We sell build-it-yourself robot kits to schools and hobby clubs.
We need a four-wheel-drive robot car with a small arm and gripper. Customers add their own controller and battery.

1. Volume is 500 kits a year. This is a cheap product: price comes before finish and long life.
2. It ships as parts in a box of 300 × 200 × 80 mm. Customers build it with screwdrivers, spanners and a soldering iron.
3. Built, with the arm parked, it fits in 350 mm length, 180 mm width and 260 mm height. It weighs under 800 g without electronics.
4. It drives at 0.5 m/s on smooth, dry indoor floors and turns on the spot, carrying 250 g of electronics and the arm's load.
5. The arm lifts 30 g. It takes pieces up to 40 mm wide and at least 40 mm tall that stand on the floor ahead. It swings 90 degrees to either side and sets them down there.
6. Stretched out, the gripper reaches 200 mm from the axis on which the arm turns, onto a shelf 100 mm high, without tipping the car.
7. A held piece stays upright within 10 degrees while the arm moves.
8. Our customers' controllers give 50 Hz position pulses on three-pin headers of 2.54 mm pitch, with 5 V and 3 A for the whole arm. For driving they have two reversible 6 V outputs of 3 A, one for each side of the car, each on a pair of two-pin headers of 2.54 mm pitch.
9. Leave a flat area of 130 × 80 mm for the board and battery. Leave openings for distance sensors and wheel-speed discs, which customers may add later.
10. A broken piece can be replaced on its own.

# The design

**Decisions**

1. **The two hardest cases.** I estimate 32 g for the gripper, 38 g for the links, 70 g for the turret, up to 400 g for the chassis and 136 g for the wheels.
   - With the arm straight out, the moment at its turning axis is (30 × 234 + 32 × 180 + 38 × 95) g·mm, or 0.16 N m.
   - For the wheels, turning on the spot is worst, because all four tyres scrub sideways.

2. **Two decks.** The gearmotors lie on the lower deck. On a single deck their mounting screws would leave a channel only 40 mm wide, and the electronics need 80 mm. A second deck stands on six M3 standoffs, 30 mm above the first. Behind the arm it offers about 155 × 80 mm. Slots and cross-shaped openings take sensors and speed discs.

3. **Wheels and drive.** Bought 66 mm wheels sit on 48:1 gearmotors that turn at 250 rpm on 6 V: π × 0.066 × 250 / 60 = 0.86 m/s unloaded.
   - At 930 g all up, a wheel carries 2.3 N on average and scrubs with about 1.6 N at a friction of 0.7.
   - With a wheelbase of 116 mm and a track of 131.6 mm, two thirds of that lies along the wheel: 1.06 N × 33 mm = 0.035 N m. The motor stalls at 0.1 N m and should sustain about 0.04.
   - Two motors a side draw 2.4 A stalled, within the 3 A output.
   - Two T-shaped tabs come up through the deck beside each gearbox. Two M3 × 30 screws draw the three together, with lock nuts because the gearmotors shake.

4. **Arm motors in the turret.** The obvious arm has a servo at every joint. Stretched out, its shoulder would carry (30 × 219 + 32 × 166 + 18 × 118 + 20 × 80) g·mm = 0.15 N m. A 9 g servo stalls at 0.18 N m, and I count on half of that for lasting load. So both arm servos sit in the turret, and parallelograms carry the motion outward.
   - Shoulder: (82 × 80 + 12 × 40) g·mm = 0.069 N m.
   - Elbow: (62 × 80 + 10 × 40) g·mm = 0.053 N m.
   - Both stay below 0.09 N m. Four servos draw 2.8 A stalled, within the 3 A supply.

5. **Link lengths.** Upper arm and forearm are 80 mm each. The elbow servo turns a 35 mm crank, and an 80 mm rod passes its angle to the forearm.
   - The angle between upper arm and forearm must stay between 26 and 150 degrees, or the parallelogram folds flat. At 26 degrees the tips reach 15.5 + 160 × cos 13° + 69 = 240 mm from the turning axis.
   - With the upper arm at −10 degrees, the jaws come down to 21 mm above the floor.
   - Two more rods and a triangle at the elbow tie the gripper to the turret wall. They keep it level without a wrist motor.
   - A brace joins the forearm's two links. Cement would make the three a single spare, so a screw and a captive nut hold each end, as in the arm web. The screw heads stand out 2.4 mm and begin 45.2 mm from the elbow, beyond the triangle's reach of 43.5 mm. With the arm stretched to 26 degrees, the drive rod's middle is still (48 + 35) × sin 26° = 36 mm from theirs.

6. **Turning the arm.** The base servo hangs under a plate on four standoffs, and its shaft alone carries the turret. A ball-bearing turntable would relieve the shaft, but it adds cost and height to a cheap kit. The horn lies along the arm, with M2 screws 8 and 14 mm each side of the axis. If one outer screw took the whole moment about the hub, it would see 0.16 / 0.014 = 11 N.

7. **Pivots without nuts.** Moving layers lie 0.3 mm apart, so nothing may stand out between them. Each of the arm's M3 pivot screws turns in a 3.1 mm drilled hole in one plate, or in two at the left elbow, and is threaded into the next. A locking patch holds it a little slack.

8. **Gripper.** A single moving jaw would have to swing about 70 degrees to admit 40 mm, and it would push the piece aside. Two jaws, geared to mirror each other, open 38 degrees each and leave 48 mm between their hooks.
   - The servo drives the right jaw through 12 and 14 teeth of module 2. At 0.09 N m each jaw presses with 0.09 × 14/12 / 2 / 0.0375 = 1.4 N.
   - Holding 30 g at a friction of 0.2 needs 0.74 N.
   - Brass sleeves, clamped between two plates, are the jaws' pivots.

9. **One sheet for everything.** The kit has 41 flat pieces in 30 shapes. Moulds for 30 shapes don't pay at 500 kits a year. Aluminium of the same thickness would add about 200 g in the decks alone and break the mass limit. Black cast acrylic, 3 mm thick, cuts cleanly by laser and takes a tapped M3 thread. It is brittle, so no screw may cut its own thread and no servo clamp may be forced.

10. **Leads.** Servo leads are 250 mm long. The side servos need 190 mm at the ends of travel. The gripper needs 380 mm, so it gets a 200 mm extension. The spare length hangs through a diamond-shaped opening under the arm.

**Making**

- Laser-cut the openings first and the outline last, so that each piece stays put until it is finished.
- Slots are 0.3 mm wider than the tabs, because the sheet's thickness varies. Standard cast sheet may be 0.7 mm too thick, so it must be bought selected to 0.24 mm. Tabs in the turret and arm have 0.4 mm chamfers.
- Drill pivot holes and tap M2 and M3 threads in a jig after cutting.
- Clip and drill the servo horns before packing, since the builder has neither cutters nor a drill. This adds some labour to each kit.
- Buy gearmotors, wheels, servos with horns, standoffs, sleeves, screws, nuts, cable ties and leads, the motors' with stripped ends.

**Building**

1. Solder the motor leads, red to the same tag on every motor. Bolt the motors between their tabs, tie down the leads and stand the six standoffs.
2. Clamp the base servo to its plate, add four standoffs and the upper deck, and screw this assembly down. Press on the wheels.
3. Screw the horn to the turret floor. Fit it on the centred servo with the arm's side ahead.
4. Set in the inner wall, cross plates and right link. Close the left wall on, with its servo, left link and web.
5. Build the gripper. Pin on the right forearm link, set the brace in it with its two nuts and screw it on, then add the gripper and the left link. Screw the left link to the brace and add the triangle and levelling rods.
6. Close the right wall on, with its servo, crank and rod. Plug in the leads and set the limits in the controller.

For service, the right wall comes off first, with its servo, crank and rod. The left wall follows once the forearm and gripper are off.

**Against the brief**

1. Price: not costed; quotes are needed before release. No piece that we make needs a mould.
2. Box: met for size. The largest piece is 256 × 146 mm and the tallest is a 66 mm wheel. Laid on the decks, wheels and gearmotors reach 6 + 37 = 43 mm of the 80 mm. Tools: met. Nothing is cemented, the servo horns come clipped and drilled, and the cable tie keeps its tail.
3. Size and mass: met, 306 × 159 × 230 mm and about 650 g (estimate).
4. Driving: speed met, about 0.8 m/s if rolling drag is 5 % of the weight. Turning on the spot comes close to the motors' lasting torque, may exceed it at the more heavily loaded front wheels, and is to be tested. A wheel reaches 0.04 N m at 2.6 N; the front load must be worked out, and stronger gearmotors chosen if it is higher.
5. Lifting: met on torque, width and height. Low down at the sides, the controller must keep the gripper outside the front wheels. Swing to 90 degrees: not shown. The horn seats only every 360 / 21 = 17 degrees, so the base servo needs 8.6 degrees of travel to spare.
6. Reach: met, 240 mm. Shelf: met; 200 mm out, with the upper arm at 50 and the forearm at −36 degrees, the jaws are 129 mm up. Tipping: 0.19 N m acts ahead of the front axle against about 0.27 N m behind it, before the battery is added. To be tested.
7. Upright: to be tested. I expect 2 to 5 degrees of sag from play in the pivots.
8. Controller: met, 2.8 A for the arm and 2.4 A a side, on 2.54 mm plugs. The supplier must confirm the servos' 0.7 A.
9. Space and openings: met, about 155 × 80 mm.
10. Single replacement: met. No piece is cemented; the forearm's two links and brace are screwed together and change singly too.

Still open:
- The base servo's plastic-borne shaft takes the whole tipping moment. Its bearing load must be worked out, and a turntable added if the shaft can't take it.
- Only the controller stops the arm from folding its parallelograms flat. Fixed stops must be added.
- A servo collar may crack if its screws are driven about a full turn past touching. The instructions must limit them to a fifth.

design.py (build123d, millimetres) builds the pieces and their assembly, and ends with product, the parts list, where each made piece names the folder of its shop programs. Its other words: bodies: what moves as one, the first standing still; joins: how the copies of a body hold; joints: a tree, each at 0 in the pose drawn; loops: pins that close a linkage; couples: gears, screws, belts and cables; rolls: how it runs on the floor; cables: drawn only; order: each copy with the way it comes from, and how far; show: about six seconds of the product at work; along: threaded on before the wire is fixed; in_place: wound, tied or threaded where it sits; yearly: how many are made in a year; spec: the ratings, loads, sizes and flows of such a product; drives: what moves each axis; tools: tool points with their payload. Part 1 of 2:

FILE: design.py
"""Four-wheel-drive robot car with a four-servo arm: a kit of laser-cut black acrylic, sold without controller or battery."""
import math

from build123d import *


# Sheet, fits and fasteners
T = 3.0  # cast acrylic
GAP = 0.3  # between layers that move
LAYER = T + GAP
FIT = 0.3  # play of a tab in its slot: the sheet varies by 0.24
TAB_LEAD = 0.4  # chamfer that leads a tab in
CLEAR, PIVOT = 3.3, 3.1  # M3 passes a cut hole, and turns in a drilled one
M2, M3 = 2.0, 3.0
PITCH = {M2: 0.4, M3: 0.5}
HEAD_GAP = 0.1  # under the head of a pivot screw
NUT_AF, NUT_H, LOCK_NUT_H = 5.5, 2.4, 4.0  # ISO 4032 and ISO 10511 M3
NUT_DEPTH, NUT_SLOT_DEPTH = 3.0, 9.5  # captive nut and screw tip, from the plate's edge
POST_L, POST_AF, STUD_L, POST_TAP = 30.0, 5.0, 6.0, 7.0  # M3 x 30 male-female standoff

# TT gearmotor: origin on its shaft, motor toward +x
BOX_NOSE, BOX_END, BOX_H, BOX_W = 11.2, 25.8, 23.0, 18.8
NECK_END, NECK_D, NECK_W = 36.8, 22.4, 17.2
CAN_END, CAN_D, CAN_W, CAP_END, BOSS_D = 46.3, 20.0, 15.0, 51.3, 9.0
HOOK_X, HOOK_L, HOOK_W, STRAP_W, STRAP_T = 32.0, 2.5, 4.0, 10.6, 0.8
TAG_X, TAG_Y, TAG_L = 47.8, 6.3, 3.0
MOUNT_X, MOUNT_PITCH = 20.0, 17.5
SHAFT_D, SHAFT_AF, SHAFT_L, FLAT_L = 5.4, 3.7, 37.0, 8.0

# TT wheel, sold with its tyre on: origin in its middle, outer face toward +z
WHEEL_D, TYRE_W, TYRE_WALL, TREAD_DEPTH, TREAD_BLOCKS = 66.0, 27.0, 1.9, 0.7, 26
RIM_D, RIM_W, SEAT_D, WELL_D, RIM_FILLET = 52.0, 25.0, 50.4, 47.6, 0.5
BEAD_IN, BEAD_OUT = 8.5, 11.2  # the tyre's beads, from the middle
BEAD_D = 49.4  # free bore of the beads, which are stretched 2 % onto their seats
LEDGE_Z, SPOKE_Z, DISH_Z = 6.5, 11.0, 8.6
SPOKES, SPOKE_R, SPOKE_TIP, CROTCH_R = 5, 23.9, 6.0, 10.2
TREAD_RIBS, RIB_PITCH, RIB_GAP, GROOVE_W = 7, 3.2, 1.0, 2.0
HUB_D, HUB_END = 9.0, 16.7
SOCKET_AF, CRUSH_RIB_R, CRUSH_RIB_PITCH = 3.5, 0.5, 2.2  # over the ribs that grip the shaft
LINER_D, LINER_W = 60.0, 16.0

# Chassis: x runs to the rear, the arm stands at -x
AXLE_X, AXLE_Z, WHEEL_Y, MOTOR_Y = 58.0, WHEEL_D / 2, 65.8, 37.6
DECK_NOSE, DECK_HALF_W, WAIST, WING_X, BUMPER_X, BUMPER_KNEE = 128.0, 73.0, 48.5, 18.5, 94.0, (121.0, 44.0)
LOWER_Z = AXLE_Z - BOX_H / 2 - T  # undersides of the decks
UPPER_Z = LOWER_Z + T + POST_L
STANDOFFS = [(x, side * y) for x, y in ((-99.0, 49.5), (0.0, 54.5), (99.0, 49.5)) for side in (-1, 1)]
DECK_HOLES, MIDDLE_HOLES = [(-7.5, 68.5), (7.5, 68.5), (13.0, 43.5), (-37.0, 41.5)], [(-26.0, 0), (4.0, 0)]  # for the user's boards
WING_SLOT, STRAP_SLOT, STRAP_SLOT_W = (0, 47.5), (-18.5, 15.0), 3.5
END_HOLE_X, END_HOLE_D, CORNER_HOLE, ENCODER_Y = 99.0, 19.0, (85.5, 43.5), 21.5  # from here on, of the rear end
EDGE_HOLES, LADDER_X, LADDER_Y, LADDER_PITCH = [(124.7, 7.0), (117.0, 45.5), (109.8, 57.3)], 94.3, 16.0, 8.0
SENSOR_SLOT_X, SENSOR_SLOT_L, SLANT_MIDDLE, SLANT_END = 117.0, 64.0, (108.0, 49.0), (115.7, 36.5)
TAB_W, TAB_HEAD, TAB_TOP = 12.5, 17.0, 13.0
TAB_X = AXLE_X - MOUNT_X
BASE_X, POST_PITCH, DIAMOND, BASE_W = -75.0, 49.0, 79.0, 58.0
# The base plate stands on the outer half of the studs, which end flush so that the turret passes over them.
# The deck screws clamp all four posts, so that neither they nor the plate can turn.
BASE_Z = UPPER_Z + T + POST_L + STUD_L - T
POSTS = [(BASE_X + a * POST_PITCH / 2, b * POST_PITCH / 2) for a in (-1, 1) for b in (-1, 1)]

# SG90 servo: origin on its shaft, level with the top of its ears; the body lies toward -x
SERVO_L, SERVO_W, SERVO_OFFSET, SERVO_DEPTH, SERVO_TOP, SERVO_CAP = 22.7, 12.2, 5.5, 19.4, 4.2, 8.4
EAR_L, EAR_T, EAR_PITCH = 32.0, 2.4, 28.0
SPLINE_D, SPLINE_TEETH, SPLINE_END, SPLINE_TAP = 4.8, 21, 11.2, 5.0
CASE_SCREWS = [(-SERVO_OFFSET + a * 9.9, b * 4.6) for a in (-1, 1) for b in (-1, 1)]
LEAD_EXIT = (SERVO_L / 2 - SERVO_OFFSET, 0, 5.5 - SERVO_DEPTH)
SERVO_FIT = 0.2  # play of the case in its window
HORN_SEAT, HORN_T, HORN_HUB, HUB_FIT = 8.7, 1.5, 7.0, 0.2
HORN_HOLES = (5.5, 8.0, 10.5, 14.0)  # along each arm
INNER_HORN_R, SHORT_HORN_R, HORN_R = HORN_HOLES[1:]
HORN_TAIL = 13.0  # the side horns' second arm is clipped to this, to pass over the cross plate
HORN_TOP = HORN_SEAT + T + HORN_T
HORN_FLOOR = SPLINE_END + 1.0  # under the spline screw's head
HORN_CLEAR = 2.4  # for a 2.2 tapping screw
COLLAR_FRONT, COLLAR_BACK, COLLAR_W, COLLAR_PITCH, LEAD_SLOT = 15.3, 24.5, 25.5, 19.6, 20.5

# Leads
WIRE_D, PLUG_L, PLUG_PITCH = 1.2, 14.0, 2.54
SOCKET_L, SOCKET_DEPTH, SOCKET_WALL, PIN_W, PIN_L = 16.0, 10.0, 0.8, 0.64, 6.0  # the extension lead's JR socket
TIE_W, TIE_T, TIE_HEAD = 2.5, 1.0, 4.5
LEAD_TURN_X, MOTOR_PLUG_X, MOTOR_PLUG_Y = -80.0, -64.0, {-1: 13.0, 1: 18.6}  # y for front and rear motors

# Arm: u runs forward from the base axis, v is the height, w runs to the right from the arm's middle plane
LINK, CRANK_L = 80.0, 35.0
SHOULDER = Vector(15.5, 122.5)
LEVEL_L, LEVEL_ANGLE = 39.5, 152.0  # shoulder to the levelling rod's foot
LUG_L, LUG_ANGLE = 19.0, 60.0  # elbow to the triangle's front corner
UPPER_ANGLE, FORE_ANGLE = 136.0, 17.5
BASE_RANGE, UPPER_RANGE, FORE_RANGE = (-90.0, 90.0), (-10.0, 141.0), (-95.0, 22.0)
UPPER_W, FORE_W, ROD_W, HUB_R, FORE_HUB_R = 11.8, 8.4, 7.3, 6.5, 5.8
TAIL_W = 5.6  # of link and crank, round the horn's second screw
INSIDE = 8.7  # to the upper-arm links; the other layers follow outward
LAYERS = [INSIDE + k * LAYER for k in range(5)]
LEFT_FACE, RIGHT_FACE = -LAYERS[4] - T, LAYERS[3] + T + HORN_SEAT  # outer faces of the turret
TURRET_W, TURRET_L, TURRET_Z, LEFT_TOP, RIGHT_TOP = RIGHT_FACE - LEFT_FACE, 59.0, 92.5, 135.0, 136.5
ARM_Y = -(RIGHT_FACE + LEFT_FACE) / 2
FLOOR_Z = BASE_Z + HORN_SEAT
LEFT_TABS, RIGHT_TABS = [(20.0, 5.0), (12.0, 5.0), (-16.0, 13.0)], [(15.5, 14.0), (-17.5, 10.0)]  # the floor's: u and length; they fit one way only
CROSS_U, CROSS_Z, CROSS_H = 26.0, 103.2, 17.0
CROSS_TAB, CROSS_TAB_PITCH = 4.0, 11.4  # set in from the plate's edges, to leave a web in the walls' round corners
SCALLOP_Y, SCALLOP_W, SCALLOP_DEPTH = ARM_Y + LAYERS[2] + T / 2, 6.0, 1.6
CROSS_TABS = [CROSS_Z + side * CROSS_TAB_PITCH / 2 for side in (-1, 1)]
WALL_W, WALL_TAB, BRIDGE_L = INSIDE - LAYER, 7.0, 24.0  # the inner wall
WEB_FROM, WEB_TO, WEB_TABS, WEB_TAB_L, LEFT_SCREW, RIGHT_SCREW = 21.0, 69.5, (26.0, 65.0), 7.0, 36.5, 49.5
WEB_WINDOWS = (28.0, 60.0)
BRACE_AT, BRACE_L, BRACE_TAB, BRACE_TABS = 48.0, 17.0, 4.0, (-5.7, 5.7)  # its screws stand between the tabs

# Gripper: origin on the wrist pivot, x forward, y to the left, z up. The rods hold it level; its sag in the pivots' play is left out
GRIP_W, GRIP_END, GRIP_SCREW_X, GRIP_SCREW_Y = 2 * (INSIDE + T), 19.2, 16.0, 8.3
GRIP_PLATE_TOP, CHEEK_L, TONGUE_L = -1.7, 11.0, 22.0
MODULE, PRESSURE_ANGLE, BACKLASH, ADDENDUM, DEDENDUM = 2.0, 25.0, 0.3, 1.8, 2.4
JAW_TEETH, SERVO_TEETH, GEAR_TEETH = 9, 12, 14
JAW_Y, GEAR_CENTRES = MODULE * JAW_TEETH / 2, MODULE * (SERVO_TEETH + GEAR_TEETH) / 2
MESH_ANGLE = -math.degrees(math.asin(JAW_Y / GEAR_CENTRES))  # servo shaft to the right jaw's pivot
JAW_X = SERVO_OFFSET + GEAR_CENTRES * math.cos(math.radians(MESH_ANGLE))
HORN_ANGLE = MESH_ANGLE + 2 * 360 / SERVO_TEETH
JAW_L, JAW_OPENS, DRIVE_R, NOSE_R = 39.0, 38.0, 8.5, 4.0
KEEPER_FROM, PAIR_R, PAIR_ANGLE = 21.5, 6.6, -90.0
HOLLOW_END, PAD_L = 22.0, 3.0  # the jaws' hollow runs on to a hook close to the tip, which keeps round pieces in
SLEEVE_D, SLEEVE_BORE, SLEEVE_L = 4.5, 3.2, 3.5  # stock spacer: the jaws' pivots, and between jaw and gear
JAW_BORE = SLEEVE_D + 0.1
KEEPER_Z = GRIP_PLATE_TOP - 2 * T - SLEEVE_L
JAW_Z = KEEPER_Z + T + (SLEEVE_L - T) / 2
GEAR_Z = JAW_Z - SLEEVE_L - T

UP = (Align.CENTER, Align.CENTER, Align.MIN)
DOWN = (Align.CENTER, Align.CENTER, Align.MAX)
AHEAD = (Align.MIN, Align.CENTER)


def polar(length, angle):
    return Vector(length, 0).rotate(Axis.Z, angle)


def both_sides(*spots):
    return [(x, side * y) for x, y in spots for side in (-1, 1)]


COLLAR_SCREWS = both_sides((-SERVO_OFFSET, COLLAR_PITCH / 2))
GRIP_SCREWS = both_sides((-GRIP_SCREW_X, GRIP_SCREW_Y), (GRIP_SCREW_X, GRIP_SCREW_Y))
JAW_PIVOTS = both_sides((JAW_X, JAW_Y))
FRONT_EYE, REAR_EYE = polar(LUG_L, LUG_ANGLE), polar(LEVEL_L, LEVEL_ANGLE)
PAIR_SCREW, ORIGIN = polar(PAIR_R, PAIR_ANGLE), Vector(0, 0)
LINK_END, DRIVE_SCREW = Vector(LINK, 0), Vector(DRIVE_R, 0)
WALL_SCREWS = [SHOULDER + screw for screw in COLLAR_SCREWS]
SIDE_HORN_SCREWS = [(-SHORT_HORN_R, 0), (HORN_R, 0)]
BASE_HORN_SCREWS = [(end * r, 0) for r in (INNER_HORN_R, HORN_R) for end in (-1, 1)]  # along the arm, against its tipping moment

# Holes that are drilled in a jig after cutting, by diameter; M2 and M3 are tapped, since a forced thread splits acrylic
DRILLED = {
    "Base plate": {M3: [(x - BASE_X, y) for x, y in POSTS] + COLLAR_SCREWS},
    "Turret floor": {M2: BASE_HORN_SCREWS},
    "Left wall": {M3: WALL_SCREWS, PIVOT: [SHOULDER + REAR_EYE]},
    "Right wall": {M3: WALL_SCREWS},
    "Inner wall": {M3: [SHOULDER]},
    "Left link": {M3: [LINK_END]},
    "Right link": {M3: [LINK_END], PIVOT: [ORIGIN]},
    "Crank": {PIVOT: [(CRANK_L, 0)]},
    "Rod": {M3: [ORIGIN], PIVOT: [LINK_END]},
    "Wrist rod": {PIVOT: [ORIGIN, LINK_END]},
    "Triangle": {M3: [FRONT_EYE, REAR_EYE], PIVOT: [ORIGIN]},
    "Left forearm": {PIVOT: [ORIGIN, LINK_END]},
    "Right forearm": {M3: [(-CRANK_L, 0)], PIVOT: [ORIGIN, LINK_END]},
    "Gripper plate": {M3: GRIP_SCREWS, PIVOT: JAW_PIVOTS},
    "Jaw keeper": {M3: JAW_PIVOTS},
    "Wrist cheek": {M3: [ORIGIN]},
    "Wrist lug": {M3: [ORIGIN, FRONT_EYE]},
    "Right jaw": {M3: [DRIVE_SCREW], JAW_BORE: [ORIGIN]},
    "Left jaw": {JAW_BORE: [ORIGIN]},
    "Jaw gear": {PIVOT: [ORIGIN, DRIVE_SCREW]},
    "Servo gear": {M3: [PAIR_SCREW]},
}


# Features that several pieces share

def drilled_holes(piece):
    for d, spots in DRILLED[piece].items():
        with Locations(*spots):
            Hole(d / 2)


def tabs(length, width):
    """A strip across a plate, whose two ends stand out as tabs."""
    with BuildSketch(mode=Mode.PRIVATE) as strip:
        Rectangle(length, width)
        chamfer(strip.vertices(), TAB_LEAD)
    return strip.sketch


def holes(d, *spots):
    with Locations(*spots):
        Circle(d / 2, mode=Mode.SUBTRACT)


def windows(length, width, *spots):
    with Locations(*spots):
        Rectangle(length, width, mode=Mode.SUBTRACT)


def bar(start, end, start_w, end_w=None):
    """A strip along x between two round ends."""
    a, b = start_w / 2, (end_w or start_w) / 2
    lean = math.degrees(math.acos((a - b) / (end - start)))
    with BuildSketch(mode=Mode.PRIVATE) as strip:
        with BuildLine():
            tail = ThreePointArc(*(Vector(start, 0) + polar(a, k) for k in (lean, 180, -lean)))
            nose = ThreePointArc(*(Vector(end, 0) + polar(b, k) for k in (-lean, 0, lean)))
            Line(tail @ 1, nose @ 0)
            Line(nose @ 1, tail @ 0)
        make_face()
    return strip.sketch


def nut_slot():
    """For a screw and its captive nut, from a plate's edge toward +x."""
    with BuildSketch(mode=Mode.PRIVATE) as slot:
        Rectangle(NUT_SLOT_DEPTH, CLEAR, align=AHEAD)
        with Locations((NUT_DEPTH, 0)):
            Rectangle(NUT_H + FIT, NUT_AF + FIT, align=AHEAD)
    return slot.sketch


def servo_window(shaft):
    """For the case of an SG90 servo."""
    windows(SERVO_L + SERVO_FIT, SERVO_W + SERVO_FIT, Vector(shaft) - (SERVO_OFFSET, 0))


def lead_notch(shaft):
    """Lets the servo's lead pass as a plate slides over the case"""
    windows(3.2, 4.5, Vector(shaft) + (LEAD_EXIT[0], 0))


def gear(teeth, angles):
    """A root circle with an involute tooth at each of the angles."""
    pitch, pressure = MODULE * teeth / 2, math.radians(PRESSURE_ANGLE)
    base, root, tip = pitch * math.cos(pressure), pitch - DEDENDUM, pitch + ADDENDUM

    def flank(r, side):
        roll = math.acos(min(base / r, 1))
        half = (math.pi * MODULE - BACKLASH) / (4 * pitch) + math.tan(pressure) - pressure - math.tan(roll) + roll
        return polar(r, side * math.degrees(half))

    with BuildSketch(mode=Mode.PRIVATE) as tooth:
        with BuildLine():
            for side in (-1, 1):
                Line((0, 0), flank(base, side))
                ThreePointArc(flank(base, side), flank(pitch, side), flank(tip, side))
            Line(flank(tip, -1), flank(tip, 1))
        make_face()
    with BuildSketch(mode=Mode.PRIVATE) as wheel:
        Circle(root)
        for angle in angles:
            add(tooth.sketch, rotation=angle)
    return wheel.sketch


def all_round(teeth, first=0.0):
    return [first + k * 360 / teeth for k in range(teeth)]


def flatted(d, across):
    """A circle with two flats square to y."""
    with BuildSketch(mode=Mode.PRIVATE) as section:
        Circle(d / 2)
        Rectangle(d + 1, across, mode=Mode.INTERSECT)
    return section.sketch


# Chassis

def deck(sensor_ends):
    """What both decks share; the ends named (0 rear, 180 front) have slots and holes for sensors and encoder discs."""
    with BuildSketch(mode=Mode.PRIVATE) as plate:
        with BuildLine():
            nose = ThreePointArc((BUMPER_KNEE[0], -BUMPER_KNEE[1]), (DECK_NOSE, 0), BUMPER_KNEE)
            TangentArc(nose @ 1, (BUMPER_X, DECK_HALF_W), tangent=nose % 1)
            TangentArc(nose @ 0, (BUMPER_X, -DECK_HALF_W), tangent=-(nose % 0))
            Line((BUMPER_X, DECK_HALF_W), (BUMPER_X, -DECK_HALF_W))
        make_face()
        mirror(about=Plane.YZ)
        Rectangle(2 * BUMPER_X, 2 * WAIST)
        Rectangle(2 * WING_X, 2 * DECK_HALF_W)
        for y in (MOTOR_Y - (BOX_W + T) / 2, MOTOR_Y + (BOX_W + T) / 2):
            windows(TAB_W + FIT, T + FIT, *both_sides((-TAB_X, y), (TAB_X, y)))
        holes(CLEAR, *STANDOFFS, *both_sides(*DECK_HOLES), *MIDDLE_HOLES)
        windows(14.5, 3.8, *both_sides(WING_SLOT))
        windows(9, STRAP_SLOT_W, *both_sides(STRAP_SLOT))
        with BuildSketch(mode=Mode.PRIVATE) as openings:
            with Locations((END_HOLE_X, 0)):
                Circle(END_HOLE_D / 2)
            with Locations((AXLE_X, 0), *both_sides(CORNER_HOLE)):
                Circle(CLEAR / 2)
            with Locations(*both_sides(*EDGE_HOLES)):
                Circle(1.5)
            with Locations(*both_sides(*((LADDER_X, LADDER_Y + k * LADDER_PITCH) for k in range(3)))):
                Rectangle(8, 4.2)
            with Locations(*both_sides((AXLE_X, ENCODER_Y))):
                Rectangle(20.4, 5.4)
                Rectangle(7, 13.4)
            with Locations((SENSOR_SLOT_X, 0)):
                SlotOverall(SENSOR_SLOT_L, CLEAR, rotation=90)
            for middle, end in zip(both_sides(SLANT_MIDDLE), both_sides(SLANT_END)):
                SlotCenterPoint(middle, end, CLEAR)
        for turn in sensor_ends:
            add(openings.sketch, rotation=turn, mode=Mode.SUBTRACT)
    return plate.sketch


def make_lower_deck():
    with BuildPart() as p:
        extrude(deck(sensor_ends=(0, 180)), amount=T)
    return p.part


def make_upper_deck():
    with BuildPart() as p:
        extrude(deck(sensor_ends=(0,)), amount=T)
        with BuildSketch() as s:
            with Locations((BASE_X, 0)):
                RegularPolygon(DIAMOND / 2, 4)
            fillet(s.vertices(), 1.5)
            with Locations(*POSTS):
                Circle(CLEAR / 2)
        extrude(amount=T, mode=Mode.SUBTRACT)
    return p.part


def make_motor_tab():
    """Its origin is level with the axle; the head bears under the lower deck"""
    neck = LOWER_Z - AXLE_Z
    with BuildPart() as p:
        with BuildSketch() as s:
            Rectangle(TAB_W, TAB_TOP, align=(Align.CENTER, Align.MIN))
            fillet(s.vertices().group_by(Axis.Y)[-1], 2)
            Rectangle(TAB_W, -neck, align=(Align.CENTER, Align.MAX))
            with Locations((0, neck)):
                Rectangle(TAB_HEAD, T, align=(Align.CENTER, Align.MAX))
            holes(CLEAR, *both_sides((0, MOUNT_PITCH / 2)))
        extrude(amount=T)
    return p.part


def make_base_plate():
    with BuildPart() as p:
        with BuildSketch():
            RectangleRounded(BASE_W, BASE_W, (BASE_W - POST_PITCH) / 2)
            servo_window(ORIGIN)
        extrude(amount=T)
        drilled_holes("Base plate")
    return p.part


def make_servo_collar():
    """Bears on the servo's ears alone, and springs as its two screws draw it down."""
    with BuildPart() as p:
        with BuildSketch():
            with Locations(((COLLAR_FRONT - COLLAR_BACK) / 2 - SERVO_OFFSET, 0)):
                RectangleRounded(COLLAR_FRONT + COLLAR_BACK, COLLAR_W, 4)
            servo_window(ORIGIN)
            holes(CLEAR, *COLLAR_SCREWS)
            lead_notch(ORIGIN)
            windows(3.4, 8.0, (-SERVO_OFFSET - LEAD_SLOT, 0))  # passes the 3-pin plug, 7.62 wide
        extrude(amount=T)
    return p.part


# Turret

def make_turret_floor():
    with BuildPart() as p:
        with BuildSketch():
            Rectangle(2 * CROSS_U - T - FIT, TURRET_W - 2 * T)
            for side, floor_tabs in ((-1, LEFT_TABS), (1, RIGHT_TABS)):
                for u, length in floor_tabs:
                    with Locations((-u, side * TURRET_W / 4)):
                        add(tabs(length, TURRET_W / 2))
            holes(HORN_HUB + HUB_FIT, (0, 0))
        extrude(amount=T)
        drilled_holes("Turret floor")
    return p.part


def wall_openings(floor_tabs):
    """Both side walls take a servo, the floor and the two cross plates."""
    servo_window(SHOULDER)
    for u, length in floor_tabs:
        windows(length + FIT, T + FIT, (u, FLOOR_Z + T / 2))
    for end in (-1, 1):
        windows(T + FIT, CROSS_TAB + FIT, *((end * CROSS_U, z) for z in CROSS_TABS))
        holes(CLEAR, (end * CROSS_U, CROSS_Z))


def make_left_wall():
    end, foot = TURRET_L / 2, SHOULDER + REAR_EYE
    with BuildPart() as p:
        with BuildSketch() as s:
            Polygon((-end, TURRET_Z), (end, TURRET_Z), (end, LEFT_TOP), foot + (-3, 5.3), (-end, LEFT_TOP), align=None)
            fillet(s.vertices(), 3)
            wall_openings(LEFT_TABS)
        extrude(amount=T)
        drilled_holes("Left wall")
    return p.part


def make_right_wall():
    with BuildPart() as p:
        with BuildSketch():
            with Locations((0, TURRET_Z)):
                RectangleRounded(TURRET_L, RIGHT_TOP - TURRET_Z, 4, align=(Align.CENTER, Align.MIN))
            wall_openings(RIGHT_TABS)
        extrude(amount=T)
        drilled_holes("Right wall")
    return p.part


def make_cross_plate():
    """Its origin is level with its screws; a shallow scallop, short of the nut, lets the drive rod pass at the rear"""
    inside = TURRET_W / 2 - T
    with BuildPart() as p:
        with BuildSketch():
            Rectangle(2 * inside, CROSS_H)
            with Locations(*((0, z - CROSS_Z) for z in CROSS_TABS)):
                add(tabs(TURRET_W, CROSS_TAB))
            with Locations(Pos(-inside, 0), Pos(inside, 0) * Rot(0, 0, 180)):
                add(nut_slot(), mode=Mode.SUBTRACT)
            with Locations((SCALLOP_Y, CROSS_H / 2 - SCALLOP_DEPTH)):
                RectangleRounded(SCALLOP_W, CROSS_H, T / 2, align=(Align.CENTER, Align.MIN), mode=Mode.SUBTRACT)
            windows(T + FIT, WALL_TAB + FIT, (ARM_Y + WALL_W + T / 2, 0))
        extrude(amount=T)
    return p.part


def make_inner_wall():
    """Carries the right link's pivot, and bridges the base horn"""
    end, bottom, top = CROSS_U - T / 2, FLOOR_Z + T, CROSS_Z + 5
    with BuildPart() as p:
        with BuildSketch():
            with BuildLine():
                hub = ThreePointArc(*(SHOULDER + polar(HUB_R, k) for k in (10, 90, 160)))
                sweep_down = TangentArc(hub @ 1, (-6, top), tangent=hub % 1)
                Polyline(sweep_down @ 1, (-end, top), (-end, bottom), (end, bottom), (end, top), hub @ 0)
            make_face()
            with Locations((0, CROSS_Z)):
                add(tabs(2 * CROSS_U + T, WALL_TAB))
            with Locations((0, bottom)):
                RectangleRounded(BRIDGE_L, 2 * (HORN_T + 1), T / 2, mode=Mode.SUBTRACT)
        extrude(amount=T)
        drilled_holes("Inner wall")
    return p.part


# Arm

def upper_link(screw_at):
    with BuildSketch(mode=Mode.PRIVATE) as link:
        add(bar(0, LINK, UPPER_W))
        Circle(HUB_R)
        windows(WEB_TAB_L + FIT, T + FIT, *((x, 0) for x in WEB_TABS))
        holes(CLEAR, (screw_at, 0))
    return link.sketch


def make_left_link():
    with BuildPart() as p:
        with BuildSketch():
            add(upper_link(LEFT_SCREW))
            add(bar(-SHORT_HORN_R, 0, TAIL_W, 9))
            holes(4.6, (0, 0))
            holes(HORN_CLEAR, *SIDE_HORN_SCREWS)
        extrude(amount=T)
        drilled_holes("Left link")
    return p.part


def make_right_link():
    with BuildPart() as p:
        extrude(upper_link(RIGHT_SCREW), amount=T)
        drilled_holes("Right link")
    return p.part


def make_arm_web():
    with BuildPart() as p:
        with BuildSketch():
            with Locations((WEB_FROM, 0)):
                Rectangle(WEB_TO - WEB_FROM, 2 * INSIDE, align=AHEAD)
            with Locations(*((x, 0) for x in WEB_TABS)):
                add(tabs(WEB_TAB_L, 2 * (INSIDE + T)))
            with Locations(Pos(LEFT_SCREW, -INSIDE) * Rot(0, 0, 90), Pos(RIGHT_SCREW, INSIDE) * Rot(0, 0, -90)):
                add(nut_slot(), mode=Mode.SUBTRACT)
            windows(4, 8.5, *((x, 0) for x in WEB_WINDOWS))
        extrude(amount=T)
    return p.part


def make_crank():
    with BuildPart() as p:
        with BuildSketch():
            add(bar(0, CRANK_L, 9, ROD_W))
            add(bar(-SHORT_HORN_R, 0, TAIL_W, 9))
            Circle(HUB_R)
            holes(HORN_HUB + HUB_FIT, (0, 0))
            holes(HORN_CLEAR, *SIDE_HORN_SCREWS)
        extrude(amount=T)
        drilled_holes("Crank")
    return p.part


def make_rod():
    with BuildPart() as p:
        extrude(bar(0, LINK, ROD_W), amount=T)
        drilled_holes("Rod")
    return p.part


def make_wrist_rod():
    with BuildPart() as p:
        extrude(bar(0, LINK, ROD_W), amount=T)
        drilled_holes("Wrist rod")
    return p.part


def forearm():
    with BuildSketch(mode=Mode.PRIVATE) as link:
        add(bar(0, LINK, FORE_W))
        windows(BRACE_TAB + FIT, T + FIT, *((BRACE_AT + x, 0) for x in BRACE_TABS))
        holes(CLEAR, (BRACE_AT, 0))
    return link.sketch


def make_left_forearm():
    with BuildPart() as p:
        extrude(forearm(), amount=T)
        drilled_holes("Left forearm")
    return p.part


def make_right_forearm():
    with BuildPart() as p:
        with BuildSketch() as s:
            add(forearm())
            add(bar(-CRANK_L, 0, ROD_W, FORE_W))
            Circle(FORE_HUB_R)
            fillet([v for v in s.vertices().filter_by_position(Axis.X, -FORE_HUB_R, FORE_HUB_R) if abs(v.Y) > 1], 6)
        extrude(amount=T)
        drilled_holes("Right forearm")
    return p.part


def make_forearm_brace():
    with BuildPart() as p:
        with BuildSketch():
            Rectangle(BRACE_L, 2 * LAYERS[1])
            with Locations(*((x, 0) for x in BRACE_TABS)):
                add(tabs(BRACE_TAB, 2 * (LAYERS[1] + T)))
            with Locations(Pos(0, -LAYERS[1]) * Rot(0, 0, 90), Pos(0, LAYERS[1]) * Rot(0, 0, -90)):
                add(nut_slot(), mode=Mode.SUBTRACT)
        extrude(amount=T)
    return p.part


def make_triangle():
    eye = 4.0
    with BuildPart() as p:
        with BuildSketch():
            with BuildLine():
                hub = ThreePointArc(*(polar(HUB_R, k) for k in (205, 280, 352)))
                nose = ThreePointArc(*(FRONT_EYE + polar(eye, k) for k in (-40, 35, 108)))
                tail = ThreePointArc(*(REAR_EYE + polar(eye, k) for k in (68, 165, 265)))
                RadiusArc(hub @ 1, nose @ 0, 28)
                RadiusArc(nose @ 1, tail @ 0, 62)
                RadiusArc(tail @ 1, hub @ 0, 31)
            make_face()
        extrude(amount=T)
        drilled_holes("Triangle")
    return p.part


# Gripper

def clamp_openings():
    servo_window((SERVO_OFFSET, 0))
    windows(CHEEK_L + FIT, 2 * T, *both_sides((0, GRIP_W / 2)))


def jaw_bed():
    with BuildSketch(mode=Mode.PRIVATE) as bed:
        with Locations((KEEPER_FROM, 0)):
            Rectangle(JAW_X + NOSE_R - KEEPER_FROM, 2 * (JAW_Y + NOSE_R), align=AHEAD)
        fillet(bed.vertices().group_by(Axis.X)[-1], NOSE_R - 1)
    return bed.sketch


def make_clamp_plate():
    with BuildPart() as p:
        with BuildSketch():
            RectangleRounded(2 * GRIP_END, GRIP_W, 2)
            clamp_openings()
            lead_notch((SERVO_OFFSET, 0))
            holes(CLEAR, *GRIP_SCREWS)
        extrude(amount=T)
    return p.part


def make_gripper_plate():
    with BuildPart() as p:
        with BuildSketch() as s:
            with Locations((-GRIP_END, 0)):
                Rectangle(GRIP_END + KEEPER_FROM, GRIP_W, align=AHEAD)
            fillet(s.vertices().group_by(Axis.X)[0], 2)
            add(jaw_bed())
            clamp_openings()
        extrude(amount=T)
        drilled_holes("Gripper plate")
    return p.part


def make_jaw_keeper():
    with BuildPart() as p:
        extrude(jaw_bed(), amount=T)
        drilled_holes("Jaw keeper")
    return p.part


def cheek():
    """Lies in the notches of both plates; its tongue is clamped between them, and ends short of the screws so that the plates spring down on the servo's ears too."""
    with BuildSketch(mode=Mode.PRIVATE) as cross:
        with Locations((0, GRIP_PLATE_TOP + EAR_T / 2)):
            Rectangle(CHEEK_L, EAR_T + 2 * T)
            Rectangle(TONGUE_L, EAR_T)
    return cross.sketch


def make_wrist_cheek():
    with BuildPart() as p:
        extrude(cheek(), amount=T)
        drilled_holes("Wrist cheek")
    return p.part


def make_wrist_lug():
    top = GRIP_PLATE_TOP + EAR_T + T
    with BuildPart() as p:
        with BuildSketch():
            with BuildLine():
                end = ThreePointArc(*(FRONT_EYE + polar(ROD_W / 2, k) for k in (-30, 55, 140)))
                Polyline(end @ 1, (-CHEEK_L / 2, top), (CHEEK_L / 2, top), end @ 0)
            make_face()
            add(cheek())
        extrude(amount=T)
        drilled_holes("Wrist lug")
    return p.part


def jaw(teeth_at):
    """Origin on its pivot; the other jaw lies toward +y."""
    grip = JAW_Y - GAP / 2
    with BuildSketch(mode=Mode.PRIVATE) as finger:
        with BuildLine():
            Polyline((HOLLOW_END, 3.6), (0, 3.6), (0, -5), (26, -5), (JAW_L, grip - 3), (JAW_L, grip), (JAW_L - PAD_L, grip))
            TangentArc((HOLLOW_END, 3.6), (JAW_L - PAD_L, grip), tangent=(1, 0))
        make_face()
        add(gear(JAW_TEETH, teeth_at))
    return finger.sketch


def make_right_jaw():
    with BuildPart() as p:
        extrude(jaw(all_round(JAW_TEETH, 80)[:3]), amount=T)
        drilled_holes("Right jaw")
    return p.part


def make_left_jaw():
    with BuildPart() as p:
        with BuildSketch():
            add(jaw(all_round(JAW_TEETH, 60)[:4]))
            mirror(about=Plane.XZ, mode=Mode.REPLACE)
        extrude(amount=T)
        drilled_holes("Left jaw")
    return p.part


def make_jaw_gear():
    with BuildPart() as p:
        extrude(gear(GEAR_TEETH, all_round(GEAR_TEETH, 180 + MESH_ANGLE + 180 / GEAR_TEETH)), amount=T)
        drilled_holes("Jaw gear")
    return p.part


def make_servo_gear():
    """Three teeth that never mesh are merged to a lobe for the horn's screw"""
    pitch, tip = 360 / SERVO_TEETH, MODULE * SERVO_TEETH / 2 + ADDENDUM
    with BuildPart() as p:
        with BuildSketch():
            with BuildLine():
                lobe = CenterArc((0, 0), tip, -pitch - 2, 2 * pitch + 4)
                Polyline(lobe @ 1, (0, 0), lobe @ 0)
            make_face()
            add(gear(SERVO_TEETH, all_round(SERVO_TEETH)[2:-1]))
            holes(HORN_HUB + HUB_FIT, (0, 0))
            holes(HORN_CLEAR, (SHORT_HORN_R, 0))
        extrude(amount=T)
        drilled_holes("Servo gear")
    return p.part


def make_horn_gear():
    """The servo gear's second layer: the horn's arm lies in its slot and drives it."""
    with BuildPart() as p:
        with BuildSketch():
            add(gear(SERVO_TEETH, all_round(SERVO_TEETH)[1:]))
            add(bar(0, HORN_R + 1, HORN_HUB + FIT, 4 + FIT), mode=Mode.SUBTRACT)
            holes(CLEAR, PAIR_SCREW)
        extrude(amount=T)
    return p.part


# Bought: the wheel

def spokes():
    """A star of tapered spokes with round crotches."""
    spoke = (Vector(SPOKE_R, -SPOKE_TIP / 2), Vector(SPOKE_R, SPOKE_TIP / 2), polar(CROTCH_R, 180 / SPOKES))
    with BuildSketch(mode=Mode.PRIVATE) as star:
        Polygon(*(corner.rotate(Axis.Z, turn) for turn in all_round(SPOKES) for corner in spoke), align=None)
        fillet(star.vertices().sort_by_distance((0, 0, 0))[:SPOKES], 5.5)
    return star.sketch


def make_rim():
    lip, seat, well, face = RIM_D / 2, SEAT_D / 2, WELL_D / 2, RIM_W / 2
    with BuildPart() as p:
        with BuildSketch(Plane.XY.offset(LEDGE_Z)):
            add(spokes())
        extrude(amount=SPOKE_Z - LEDGE_Z, taper=2)
        with BuildSketch(Plane.XY.offset(LEDGE_Z)):  # the spokes are cored from behind
            with PolarLocations(0, SPOKES):
                add(bar(13.0, 19.0, 6.4, 3.6))
        extrude(amount=2.6, taper=3, mode=Mode.SUBTRACT)
        with BuildSketch(Plane.XZ) as dish:  # round the hub cap, and the fall of the spokes' tips
            Polygon((5.7, DISH_Z), (8.1, DISH_Z), (10.0, SPOKE_Z), (5.0, SPOKE_Z), align=None)
            fillet(dish.vertices().group_by(Axis.Y)[0], RIM_FILLET)
            Polygon((21.2, SPOKE_Z), (23.0, LEDGE_Z + 1), (lip, LEDGE_Z + 1), (lip, SPOKE_Z), align=None)
        revolve(axis=Axis.Z, mode=Mode.SUBTRACT)
        with Locations((0, 0, DISH_Z)):
            with PolarLocations(6.9, 4):
                Cone(0.8, 0.5, 0.8, align=UP)
        with BuildSketch(Plane.XZ) as barrel:
            outside = [(lip, face), (lip, BEAD_OUT + 0.2), (seat, BEAD_OUT), (seat, 6.0), (well, 4.0)]
            inside = [(23.6, -face), (23.3, -7.0), (21.9, -4.8), (21.6, LEDGE_Z), (23.2, LEDGE_Z), (23.6, face)]
            Polygon(*reversed([*outside, *((r, -z) for r, z in reversed(outside)), *inside]), align=None)
            fillet(barrel.vertices().filter_by_position(Axis.Y, -BEAD_OUT - 0.1, BEAD_OUT + 0.1), RIM_FILLET)
        revolve(axis=Axis.Z)
        with Locations((0, 0, -HUB_END)):
            Cone(HUB_D / 2, HUB_D / 2 + 0.3, HUB_END + LEDGE_Z, align=UP)
        socket_end = MOTOR_Y + SHAFT_L / 2 - WHEEL_Y
        with BuildSketch(Plane.XY.offset(-HUB_END)):  # socket for the TT gearmotor's 5.4 mm double-flat shaft
            add(flatted(SHAFT_D, SHAFT_AF))
            with GridLocations(CRUSH_RIB_PITCH, SOCKET_AF + 2 * CRUSH_RIB_R, 2, 2):
                Circle(CRUSH_RIB_R, mode=Mode.SUBTRACT)
        extrude(amount=HUB_END + socket_end, mode=Mode.SUBTRACT)
        with BuildSketch(Plane.XY.offset(-HUB_END)):  # lead-in
            add(flatted(SHAFT_D + 1, SOCKET_AF + 1))
        extrude(amount=0.8, taper=40, mode=Mode.SUBTRACT)
        with Locations((0, 0, socket_end)):  # cored hub
            Cone(1.65, 1.45, SPOKE_Z - 2.2 - socket_end, align=UP, mode=Mode.SUBTRACT)
    return p.part


def make_tyre():
    crown, side, bead, lip = WHEEL_D / 2, TYRE_W / 2, BEAD_D / 2, RIM_D / 2
    floor = crown - TREAD_DEPTH
    with BuildPart() as p:
        with BuildSketch(Plane.XZ):
            with BuildLine():
                Polyline((floor - TYRE_WALL, 0), (floor - TYRE_WALL, BEAD_IN))  # hollow
                ThreePointArc((floor - TYRE_WALL, BEAD_IN), (29.1, side - 2.3), (26.9, BEAD_IN + 1.2))
                Polyline((26.9, BEAD_IN + 1.2), (lip, BEAD_IN), (bead, BEAD_IN), (bead, BEAD_OUT), (lip, BEAD_OUT + 0.2), (lip, RIM_W / 2))
                ThreePointArc((lip, RIM_W / 2), (29.0, side), (crown - 1.6, side - 0.9))
                ThreePointArc((crown - 1.6, side - 0.9), (crown - 0.4, side - 2.6), (crown, side - 4.9))
                Polyline((crown, side - 4.9), (crown, 0), (floor - TYRE_WALL, 0))
            make_face()
            mirror(about=Plane.XZ)
            with Locations((floor, 0)):
                with GridLocations(0, RIB_PITCH, 1, TREAD_RIBS - 1):
                    Rectangle(TREAD_DEPTH + 1, RIB_GAP, align=AHEAD, mode=Mode.SUBTRACT)
        revolve(axis=Axis.Z)
        wave = [(0.6, -side), (0.9, -8.0), (-0.7, -3.2), (0.7, 3.2), (-0.9, 8.0), (-0.6, side)]
        with BuildPart(mode=Mode.PRIVATE) as groove:  # wavy cross grooves part the ribs into blocks and run out over the shoulders
            with BuildSketch(Plane.YZ.offset(crown - 3)):
                Polygon(*((y + GROOVE_W / 2, z) for y, z in wave), *((y - GROOVE_W / 2, z) for y, z in reversed(wave)), align=None)
            extrude(amount=4)
            with BuildSketch(Plane.XZ):
                Polygon((0, -side), (floor - 1.6, -side), (floor - 0.1, 3.5 - side), (floor - 0.1, side - 3.5), (floor - 1.6, side), (0, side), align=None)
            revolve(axis=Axis.Z, mode=Mode.SUBTRACT)
        with PolarLocations(0, TREAD_BLOCKS, start_angle=7):
            add(groove.part, mode=Mode.SUBTRACT)
    return p.part


def make_tyre_liner():
    with BuildPart() as p:
        with BuildSketch():
            Circle(LINER_D / 2)
            holes(SEAT_D, (0, 0))
        extrude(amount=LINER_W)
    return p.part


# Bought: the gearmotor

def across_motor(x):
    return Plane(origin=(x, 0, 0), x_dir=(0, 1, 0), z_dir=(1, 0, 0))


def make_gearbox():
    with BuildPart() as p:
        with BuildSketch() as s:
            with Locations((-BOX_NOSE, 0)):
                Rectangle(BOX_NOSE + BOX_END, BOX_H, align=AHEAD)
            fillet(s.vertices().group_by(Axis.X)[0], 4.5)
        extrude(amount=BOX_W / 2, both=True)
        with BuildSketch(Plane.XY.offset(-2.5)):  # seam between the halves
            add(s.sketch)
            offset(s.sketch, -0.25, mode=Mode.SUBTRACT)
        extrude(amount=0.3, mode=Mode.SUBTRACT)
        with BuildSketch(across_motor(BOX_END)):
            add(flatted(NECK_D, NECK_W))
            add(flatted(CAN_D, CAN_W), mode=Mode.SUBTRACT)
        extrude(amount=NECK_END - BOX_END)
        with Locations(*((HOOK_X, 0, side * (NECK_W / 2 + 0.7)) for side in (-1, 1))):
            Box(HOOK_L, HOOK_W, 1.4)
        with Locations((-BOX_NOSE - 2.5, 0, 0)):
            Box(5, 5, 2.4)
            Cylinder(1.4, 2.4, mode=Mode.SUBTRACT)
        with Locations((11, 0, BOX_W / 2)):
            Cylinder(2, 1.8, align=UP)
        Cylinder(3.6, BOX_W + 1.4)
        Cylinder(SHAFT_D / 2 + 0.05, SHAFT_L, mode=Mode.SUBTRACT)
        Cylinder(4.1, 3.2, mode=Mode.SUBTRACT)
        with Locations(*both_sides((MOUNT_X, MOUNT_PITCH / 2))):
            Cylinder(1.6, BOX_W, mode=Mode.SUBTRACT)
        with Locations(*((x, y, -BOX_W / 2) for x, y in both_sides((MOUNT_X + 3.7, MOUNT_PITCH / 2)))):
            Cylinder(1.2, 4, align=UP, mode=Mode.SUBTRACT)
    return p.part


def make_gearmotor_shaft():
    with BuildPart() as p:
        Cylinder(SHAFT_D / 2, SHAFT_L - 2 * FLAT_L)
        Cylinder(4, 3)
        extrude(flatted(SHAFT_D, SHAFT_AF), amount=SHAFT_L / 2, both=True)
        for end in (0, -1):
            chamfer(p.edges().group_by(Axis.Z)[end], 0.3)
        with Locations(*((0, 0, side * (SHAFT_L / 2 - 3)) for side in (-1, 1))):
            Cylinder(0.9, 6, mode=Mode.SUBTRACT)
    return p.part


def make_motor_can():
    with BuildPart() as p:
        with BuildSketch(across_motor(BOX_END)):
            add(flatted(CAN_D, CAN_W))
        extrude(amount=CAN_END - BOX_END)
    return p.part


def make_motor_cap():
    with BuildPart() as p:
        with BuildSketch(across_motor(CAN_END)):
            add(flatted(CAN_D, CAN_W))
        extrude(amount=CAP_END - CAN_END)
        fillet(p.edges().group_by(Axis.X)[-1], 1.2)
        with BuildSketch(across_motor(CAP_END)):
            Circle(BOSS_D / 2)
        extrude(amount=2)
    return p.part


def make_motor_strap():
    neck, can = NECK_W / 2, CAN_W / 2
    inner = [(HOOK_X - 4, neck), (NECK_END, neck), (NECK_END + 2, can), (CAP_END, can), (CAP_END, 0)]
    outer = [(CAP_END + STRAP_T, 0), (CAP_END + STRAP_T, can + STRAP_T), (NECK_END + 2.2, can + STRAP_T), (NECK_END + 0.2, neck + STRAP_T), (HOOK_X - 4, neck + STRAP_T)]
    with BuildPart() as p:
        with BuildSketch(Plane.XZ):
            Polygon(*reversed(inner + outer), align=None)
            mirror(about=Plane.XZ)
        extrude(amount=STRAP_W / 2, both=True)
        with Locations((HOOK_X, 0, 0)):
            Box(HOOK_L, HOOK_W + FIT, BOX_H, mode=Mode.SUBTRACT)
        with BuildSketch(across_motor(CAP_END)):
            Circle(BOSS_D / 2)
        extrude(amount=2, mode=Mode.SUBTRACT)
    return p.part


def make_motor_tag():
    with BuildPart() as p:
        Box(2, 0.5, TAG_L, align=DOWN)
    return p.part


# Bought: the servo and its horns

def spline():
    with BuildSketch(mode=Mode.PRIVATE) as teeth:
        Polygon(*(polar(SPLINE_D / 2 - 0.25 * (k % 2), angle) for k, angle in enumerate(all_round(2 * SPLINE_TEETH))), align=None)
    return teeth.sketch


def make_servo_case():
    with BuildPart() as p:
        with BuildSketch(Plane.XY.offset(-SERVO_DEPTH)) as s:
            with Locations((-SERVO_OFFSET, 0)):
                RectangleRounded(SERVO_L, SERVO_W, 0.8)
        extrude(amount=SERVO_DEPTH + SERVO_TOP)
        for z in (4.5 - SERVO_DEPTH, -EAR_T - 1.2):  # seams of the bottom and top caps
            with BuildSketch(Plane.XY.offset(z)):
                add(s.sketch_local)
                offset(s.sketch_local, -0.2, mode=Mode.SUBTRACT)
            extrude(amount=0.25, mode=Mode.SUBTRACT)
        with BuildSketch():
            with Locations((-SERVO_OFFSET, 0)):
                RectangleRounded(EAR_L, SERVO_W - 0.2, 1)
            holes(2, *((-SERVO_OFFSET + end * EAR_PITCH / 2, 0) for end in (-1, 1)))
            windows(2, 1.1, *((-SERVO_OFFSET + end * (EAR_L / 2 - 1), 0) for end in (-1, 1)))
        extrude(amount=-EAR_T)
        with BuildSketch(Plane.XY.offset(SERVO_TOP)):
            Circle(5.8)
            add(bar(-6, 0, 5.6))
        extrude(amount=SERVO_CAP - SERVO_TOP)
        with Locations((0, 0, SERVO_CAP)):
            Cylinder(SPLINE_D / 2 + 0.05, 9, align=DOWN, mode=Mode.SUBTRACT)
        with Locations((0, 0, SERVO_TOP + 1.7)):
            Cylinder(4.7, 2.7, mode=Mode.SUBTRACT)
        with Locations(*((x, y, -SERVO_DEPTH) for x, y in CASE_SCREWS)):
            Cylinder(1.1, 1.0, align=UP, mode=Mode.SUBTRACT)
            Cylinder(0.6, SERVO_DEPTH + 2, align=UP, mode=Mode.SUBTRACT)
    return p.part


def make_servo_shaft():
    with BuildPart() as p:
        with Locations((0, 0, SERVO_CAP)):
            Cylinder(SPLINE_D / 2, 8.9, align=DOWN)
        with Locations((0, 0, SERVO_TOP + 1.7)):
            Cylinder(4.6, 2.6)
        with BuildSketch(Plane.XY.offset(SERVO_CAP)):
            add(spline())
        extrude(amount=SPLINE_END - SERVO_CAP)
        with Locations((0, 0, SPLINE_END)):
            Cylinder(1, SPLINE_TAP, align=DOWN, mode=Mode.SUBTRACT)
    return p.part


def make_case_screw():
    with BuildPart() as p:
        Cylinder(0.6, SERVO_DEPTH + 1, align=UP)
        Cylinder(1.05, 0.9, align=DOWN)
        with Locations((0, 0, -0.9)):
            Box(1.4, 0.35, 0.8, mode=Mode.SUBTRACT)
            Box(0.35, 1.4, 0.8, mode=Mode.SUBTRACT)
    return p.part


def servo_horn(arms, screws, screw_d, tail=None):
    """In the servo's coordinates, on the SG90's 21-tooth spline. The holes that take screws are opened to screw_d before packing"""
    with BuildPart() as p:
        with BuildSketch(Plane.XY.offset(HORN_TOP - HORN_T)):
            with PolarLocations(0, arms):
                add(bar(0, HORN_R + 1, HORN_HUB, 4))
            holes(1.0, *(polar(r, turn) for r in HORN_HOLES for turn in all_round(arms)))
            holes(screw_d, *screws)
            if tail:
                split(bisect_by=Plane.YZ.offset(-tail))
        extrude(amount=HORN_T)
        with Locations((0, 0, HORN_SEAT)):
            Cylinder(HORN_HUB / 2, T, align=UP)
        with BuildSketch(Plane.XY.offset(HORN_SEAT)):
            add(spline())
        extrude(amount=SPLINE_END - HORN_SEAT, mode=Mode.SUBTRACT)
        with Locations((0, 0, HORN_TOP)):
            CounterBoreHole(1.1, 2.3, HORN_TOP - HORN_FLOOR)
    return p.part


def make_horn():
    return servo_horn(2, SIDE_HORN_SCREWS, 1.6, tail=HORN_TAIL)


def make_base_horn():
    return servo_horn(2, BASE_HORN_SCREWS, M2 + 0.1)


def make_gripper_horn():
    return servo_horn(1, [(SHORT_HORN_R, 0)], 1.6)


# Bought: fasteners and plugs

def make_screw(length, d=3.0, head_d=5.6, head_h=2.4, point=0.36):
    """Pan head with a cross recess."""
    with BuildPart() as p:
        with BuildSketch(Plane.XZ):
            with BuildLine():
                tip = min(point, 0.4 * d)
                Polyline((0.28 * head_d, head_h), (0, head_h), (0, -length), (d / 2 - tip, -length), (d / 2, point - length), (d / 2, 0), (head_d / 2, 0), (head_d / 2, 0.42 * head_h))
                TangentArc((head_d / 2, 0.42 * head_h), (0.28 * head_d, head_h), tangent=(0, 1))
            make_face()
        revolve(axis=Axis.Z)
        for plane in (Plane.XZ, Plane.YZ):
            with BuildSketch(plane):
                Polygon((-0.27 * head_d, head_h), (-0.08 * head_d, 0.3 * head_h), (0.08 * head_d, 0.3 * head_h), (0.27 * head_d, head_h), align=None)
            extrude(amount=0.06 * head_d, both=True, mode=Mode.SUBTRACT)
    return p.part


def make_nut():
    with BuildPart() as p:
        with BuildSketch():
            RegularPolygon(NUT_AF / 2, 6, major_radius=False)
            holes(3, (0, 0))
        extrude(amount=NUT_H)
    return p.part


def make_lock_nut():
    with BuildPart() as p:
        add(make_nut())
        with Locations((0, 0, NUT_H)):
            Cone(2.6, 2.2, LOCK_NUT_H - NUT_H, align=UP)
        Cylinder(1.5, LOCK_NUT_H, align=UP, mode=Mode.SUBTRACT)
    return p.part


def make_jaw_sleeve():
    with BuildPart() as p:
        with BuildSketch():
            Circle(SLEEVE_D / 2)
            holes(SLEEVE_BORE, (0, 0))
        extrude(amount=SLEEVE_L)
    return p.part


def make_cable_tie():
    """Through both strap slots and over the motors' leads; its origin is on the deck's underside. The tail stays on, and is left out here."""
    span, height = 2 * STRAP_SLOT[1] - STRAP_SLOT_W, T + WIRE_D
    with BuildPart() as p:
        with BuildSketch(Plane.YZ):
            with Locations((0, height / 2)):
                RectangleRounded(span + 2 * TIE_T, height + 2 * TIE_T, TIE_T)
                Rectangle(span, height, mode=Mode.SUBTRACT)
        extrude(amount=TIE_W / 2, both=True)
        with Locations((0, (span - TIE_HEAD) / 2, height)):
            Box(TIE_HEAD, TIE_HEAD, 3.5, align=UP)
    return p.part

def make_standoff():
    """The stud points to -z from the shoulder at z = 0."""
    with BuildPart() as p:
        with BuildSketch():
            RegularPolygon(POST_AF / 2, 6, major_radius=False)
        extrude(amount=POST_L)
        Cylinder(1.5, STUD_L, align=DOWN)
        chamfer(p.edges().sort_by(Axis.Z)[0], 0.35)
        with Locations((0, 0, POST_L)):
            Cylinder(1.5, POST_TAP, align=DOWN, mode=Mode.SUBTRACT)
    return p.part


def make_plug(ways):
    """Socket housing of 2.54 mm pitch; the wires enter at x = 0, and two bevelled edges key it."""
    with BuildPart() as p:
        Box(PLUG_L, ways * PLUG_PITCH, PLUG_PITCH, align=(Align.MIN, Align.CENTER, Align.CENTER))
        chamfer(p.edges().filter_by(Axis.X).group_by(Axis.Z)[-1], 0.5)
        with Locations((PLUG_L, 0, 0)):
            with GridLocations(0, PLUG_PITCH, 1, ways):
                Box(12, 0.9, 0.9, mode=Mode.SUBTRACT)
        with Locations((PLUG_L / 2, 0, -PLUG_PITCH / 2)):
            with GridLocations(0, PLUG_PITCH, 1, ways):
                Box(2.5, 1.3, 0.8, mode=Mode.SUBTRACT)
    return p.part


def make_extension_socket():
    """Shrouded pins for a JR 3-pin servo plug, whose face bears at x = 0; its bevelled corners key it"""
    width, height = 3 * PLUG_PITCH + 0.1, PLUG_PITCH + 0.1
    with BuildPart() as p:
        with BuildSketch(Plane.YZ.offset(-SOCKET_DEPTH)):
            Rectangle(width + 2 * SOCKET_WALL, height + 2 * SOCKET_WALL)
        extrude(amount=SOCKET_L)
        with BuildSketch(Plane.YZ) as mouth:
            Rectangle(width, height)
            chamfer(mouth.vertices().group_by(Axis.Y)[-1], 0.5)
        extrude(amount=-SOCKET_DEPTH, mode=Mode.SUBTRACT)
        with BuildSketch(Plane.YZ):
            with GridLocations(PLUG_PITCH, 0, 3, 1):
                Rectangle(PIN_W, PIN_W)
        extrude(amount=-PIN_L)
    return p.part


# Places

FLIP = Rot(180, 0, 0)
ARM = Location(Plane(origin=(BASE_X, ARM_Y, 0), x_dir=(-1, 0, 0), z_dir=(0, 1, 0)))
ELBOW = SHOULDER + polar(LINK, UPPER_ANGLE)
WRIST = ELBOW + polar(LINK, FORE_ANGLE)
CRANK_PIN, FORE_TAIL = (point - polar(CRANK_L, FORE_ANGLE) for point in (SHOULDER, ELBOW))
LEVEL_FOOT, LEVEL_TOP = SHOULDER + REAR_EYE, ELBOW + REAR_EYE
FRONT_CORNER, LUG_PIN = ELBOW + FRONT_EYE, WRIST + FRONT_EYE


def upright(point, w, angle=0.0):
    """In the arm's plane: x forward and turned up by the angle, z to the right."""
    return ARM * Pos(point.X, point.Y, w) * Rot(0, 0, angle)


def left(point, layer, angle=0.0):
    return upright(point, -LAYERS[layer] - T, angle)


def right(point, layer, angle=0.0):
    return upright(point, LAYERS[layer], angle)


def left_head(point, layer):
    return left(point, layer) * Pos(0, 0, -HEAD_GAP) * FLIP


def right_head(point, layer):
    return right(point, layer) * Pos(0, 0, T + HEAD_GAP)


def spanning(point, angle):
    """A plate that lies across the arm, along a link: y to the right."""
    return upright(point, 0, angle) * Rot(90, 0, 0) * Pos(0, 0, -T / 2)


def xyz(place):
    return list(place.position)


HAND = upright(WRIST, 0) * Rot(-90, 0, 0)
CORNERS = [(end, side) for end in (-1, 1) for side in (-1, 1)]  # front left, front right, rear left, rear right
MOTORS = [Location(Plane(origin=(end * AXLE_X, side * MOTOR_Y, AXLE_Z), x_dir=(-end, 0, 0), z_dir=(0, side, 0))) for end, side in CORNERS]
AXLES = [Pos(end * AXLE_X, side * MOTOR_Y, AXLE_Z) * Rot(-90 * side, 0, 0) * Rot(0, 0, turn) for (end, side), turn in zip(CORNERS, (26, 36, 2, 32))]
WHEELS = [axle * Pos(0, 0, WHEEL_Y - MOTOR_Y) for axle in AXLES]
SERVOS = [Pos(BASE_X, 0, BASE_Z), upright(SHOULDER, LEFT_FACE), upright(SHOULDER, RIGHT_FACE) * FLIP, HAND * Pos(SERVO_OFFSET, 0, GRIP_PLATE_TOP) * FLIP]
OUTPUTS = [servo * Rot(0, 0, turn) for servo, turn in zip(SERVOS, (0, UPPER_ANGLE, 180 - FORE_ANGLE, -HORN_ANGLE))]  # base, shoulder, elbow, gripper
SERVO_GEAR = HAND * Pos(SERVO_OFFSET, 0, GRIP_PLATE_TOP - HORN_SEAT - T) * Rot(0, 0, HORN_ANGLE)
RIGHT_JAW, LEFT_JAW = (HAND * Pos(JAW_X, side * JAW_Y, 0) for side in (-1, 1))

# Screwed joints with captive nuts: the screw's head bears at z = 0
NUT_JOINTS = [
    *(upright(Vector(end * CROSS_U, CROSS_Z), LEFT_FACE) * FLIP for end in (-1, 1)),
    *(upright(Vector(end * CROSS_U, CROSS_Z), RIGHT_FACE) for end in (-1, 1)),
    left(SHOULDER + polar(LEFT_SCREW, UPPER_ANGLE), 0, UPPER_ANGLE + 90) * FLIP,
    right(SHOULDER + polar(RIGHT_SCREW, UPPER_ANGLE), 0, UPPER_ANGLE + 90) * Pos(0, 0, T),
    left(ELBOW + polar(BRACE_AT, FORE_ANGLE), 1, FORE_ANGLE + 90) * FLIP,
    right(ELBOW + polar(BRACE_AT, FORE_ANGLE), 1, FORE_ANGLE + 90) * Pos(0, 0, T),
]
COLLAR_BOLTS = [servo * Pos(x, y, 0) for servo in SERVOS[:3] for x, y in COLLAR_SCREWS]
MOTOR_BOLTS = [motor * Pos(x, y, 0) for motor in MOTORS for x, y in both_sides((MOUNT_X, MOUNT_PITCH / 2))]

# Servo leads: the body, the point, and the way the flat lead's width lies there. Each is sold 250 long.
# Their plugs stay on the chassis, where the controller stands. The loops behind the turret pay out as it turns and as the arm reaches:
# at the ends of the ranges a side servo's lead needs 190 of its 250, and the gripper's 380 of the 450 that it has with its extension.
X, Y, Z = Vector(1, 0, 0), Vector(0, 1, 0), Vector(0, 0, 1)


def lead_exit(servo):
    return (servo * Pos(*LEAD_EXIT)).position


def stretch(body, *points):
    return [(body, Vector(point), width) for point, width in points]


def over_the_collar(servo):
    """A side servo's lead folds back over the case and leaves through the collar's slot."""
    front, slot = LEAD_EXIT[0], -SERVO_OFFSET - LEAD_SLOT
    path = [(front, LEAD_EXIT[2]), (front + 4.6, -18.4), (front, -23), (-13, -22), (-22.5, -15), (slot + 0.6, -4.8), (slot - 2.8, -1.2)]
    return [("turret", (servo * Pos(x, 0, z)).position, Z) for x, z in path]


ON_DECK = UPPER_Z + T + PLUG_PITCH / 2
BASE_LEAD = stretch(
    "chassis", (lead_exit(SERVOS[0]), Y), ((-57, 2, 72), Y + Z), ((-45, 14, 74), Z), ((-44, 28, 77), Z), ((-56, 34, 78), Z), ((-78, 33, 76), Z),
    ((-92, 33, 70), Z + Y), ((-88, 37, 61), Y), ((-76, 42, 57.5), Y), ((-66, 44, ON_DECK), Y))
SHOULDER_LEAD = over_the_collar(SERVOS[1]) + stretch(
    "turret", ((-52, -31, 117), Z + X), ((-42, -33, 105), Z + X), ((-31, -34, 99), Z), ((-19, -33, 96), Z), ((-9, -27, 99), Z - X)) + stretch(
    "chassis", ((-6, -20, 105), Z - X), ((-11, -14, 110), Z - Y), ((-20, -12, 113), -Y), ((-25, -12, 106), -Y), ((-26, -14, 93), -Y), ((-27, -17, 75), -Y))
ELBOW_LEAD = over_the_collar(SERVOS[2]) + stretch(
    "turret", ((-49, 30, 117), Z), ((-36, 27, 109), Z + Y), ((-26, 22, 96), Y), ((-31, 19, 86), Y), ((-40, 17, 90), Y), ((-43, 15, 103), Y),
    ((-35, 13, 114), Y), ((-22, 12, 106), Y)) + stretch("chassis", ((-20, 10, 89), Y + X), ((-22, 8, 73), X))
GRIPPER_LEAD = [(body, Vector(point), Y) for body, point in (
    ("gripper", lead_exit(SERVOS[3])), ("gripper", (-131, ARM_Y, 214)), ("gripper", (-137, ARM_Y, 222)), ("gripper", (-130, ARM_Y, 229)), ("gripper", (-113, ARM_Y, 229)),
    ("forearm", (-84, ARM_Y, 214)), ("forearm", (-69, ARM_Y, 204)), ("forearm", (-54, ARM_Y, 187)),
    ("triangle", (-34, ARM_Y, 182)), ("turret", (-16, ARM_Y, 151)), ("turret", (-5, ARM_Y, 118)), ("turret", (-5, ARM_Y, 101)), ("turret", (-10, ARM_Y, 94)))]
HANGING = (-0.7 * X - Z).normalized()
EXTENSION_SOCKET = Location(Plane(origin=GRIPPER_LEAD[-1][1] + HANGING * PLUG_L, x_dir=HANGING, z_dir=HANGING.cross(Y)))
# The extension is 200 long; with the arm folded, its spare length hangs in a loop through the diamond
EXTENSION_LEAD = [("turret", (EXTENSION_SOCKET * Pos(SOCKET_L - SOCKET_DEPTH, 0)).position, Y)] + [("chassis", Vector(point), Y) for point in (
    (-34, -3, 66), (-46, -4, 55), (-55, -5, 42), (-68, -5, 32), (-84, -3, 30), (-92, 1, 38), (-83, 5, 45), (-66, 7, 47), (-52, 9, 56), (-38, 15, 59), (-22, 22, ON_DECK))]
LEADS = [BASE_LEAD, SHOULDER_LEAD, ELBOW_LEAD, GRIPPER_LEAD, EXTENSION_LEAD]
LEAD_ENDS = [X, -Z, -Z, HANGING, X]  # the way each plug points
SERVO_PLUGS = [Location(Plane(origin=lead[-1][1], x_dir=way, z_dir=way.cross(lead[-1][2]))) for lead, way in zip(LEADS, LEAD_ENDS)]
MOTOR_PLUGS = [Pos(MOTOR_PLUG_X, side * MOTOR_PLUG_Y[end], LOWER_Z + T + PLUG_PITCH / 2) for end, side in CORNERS]
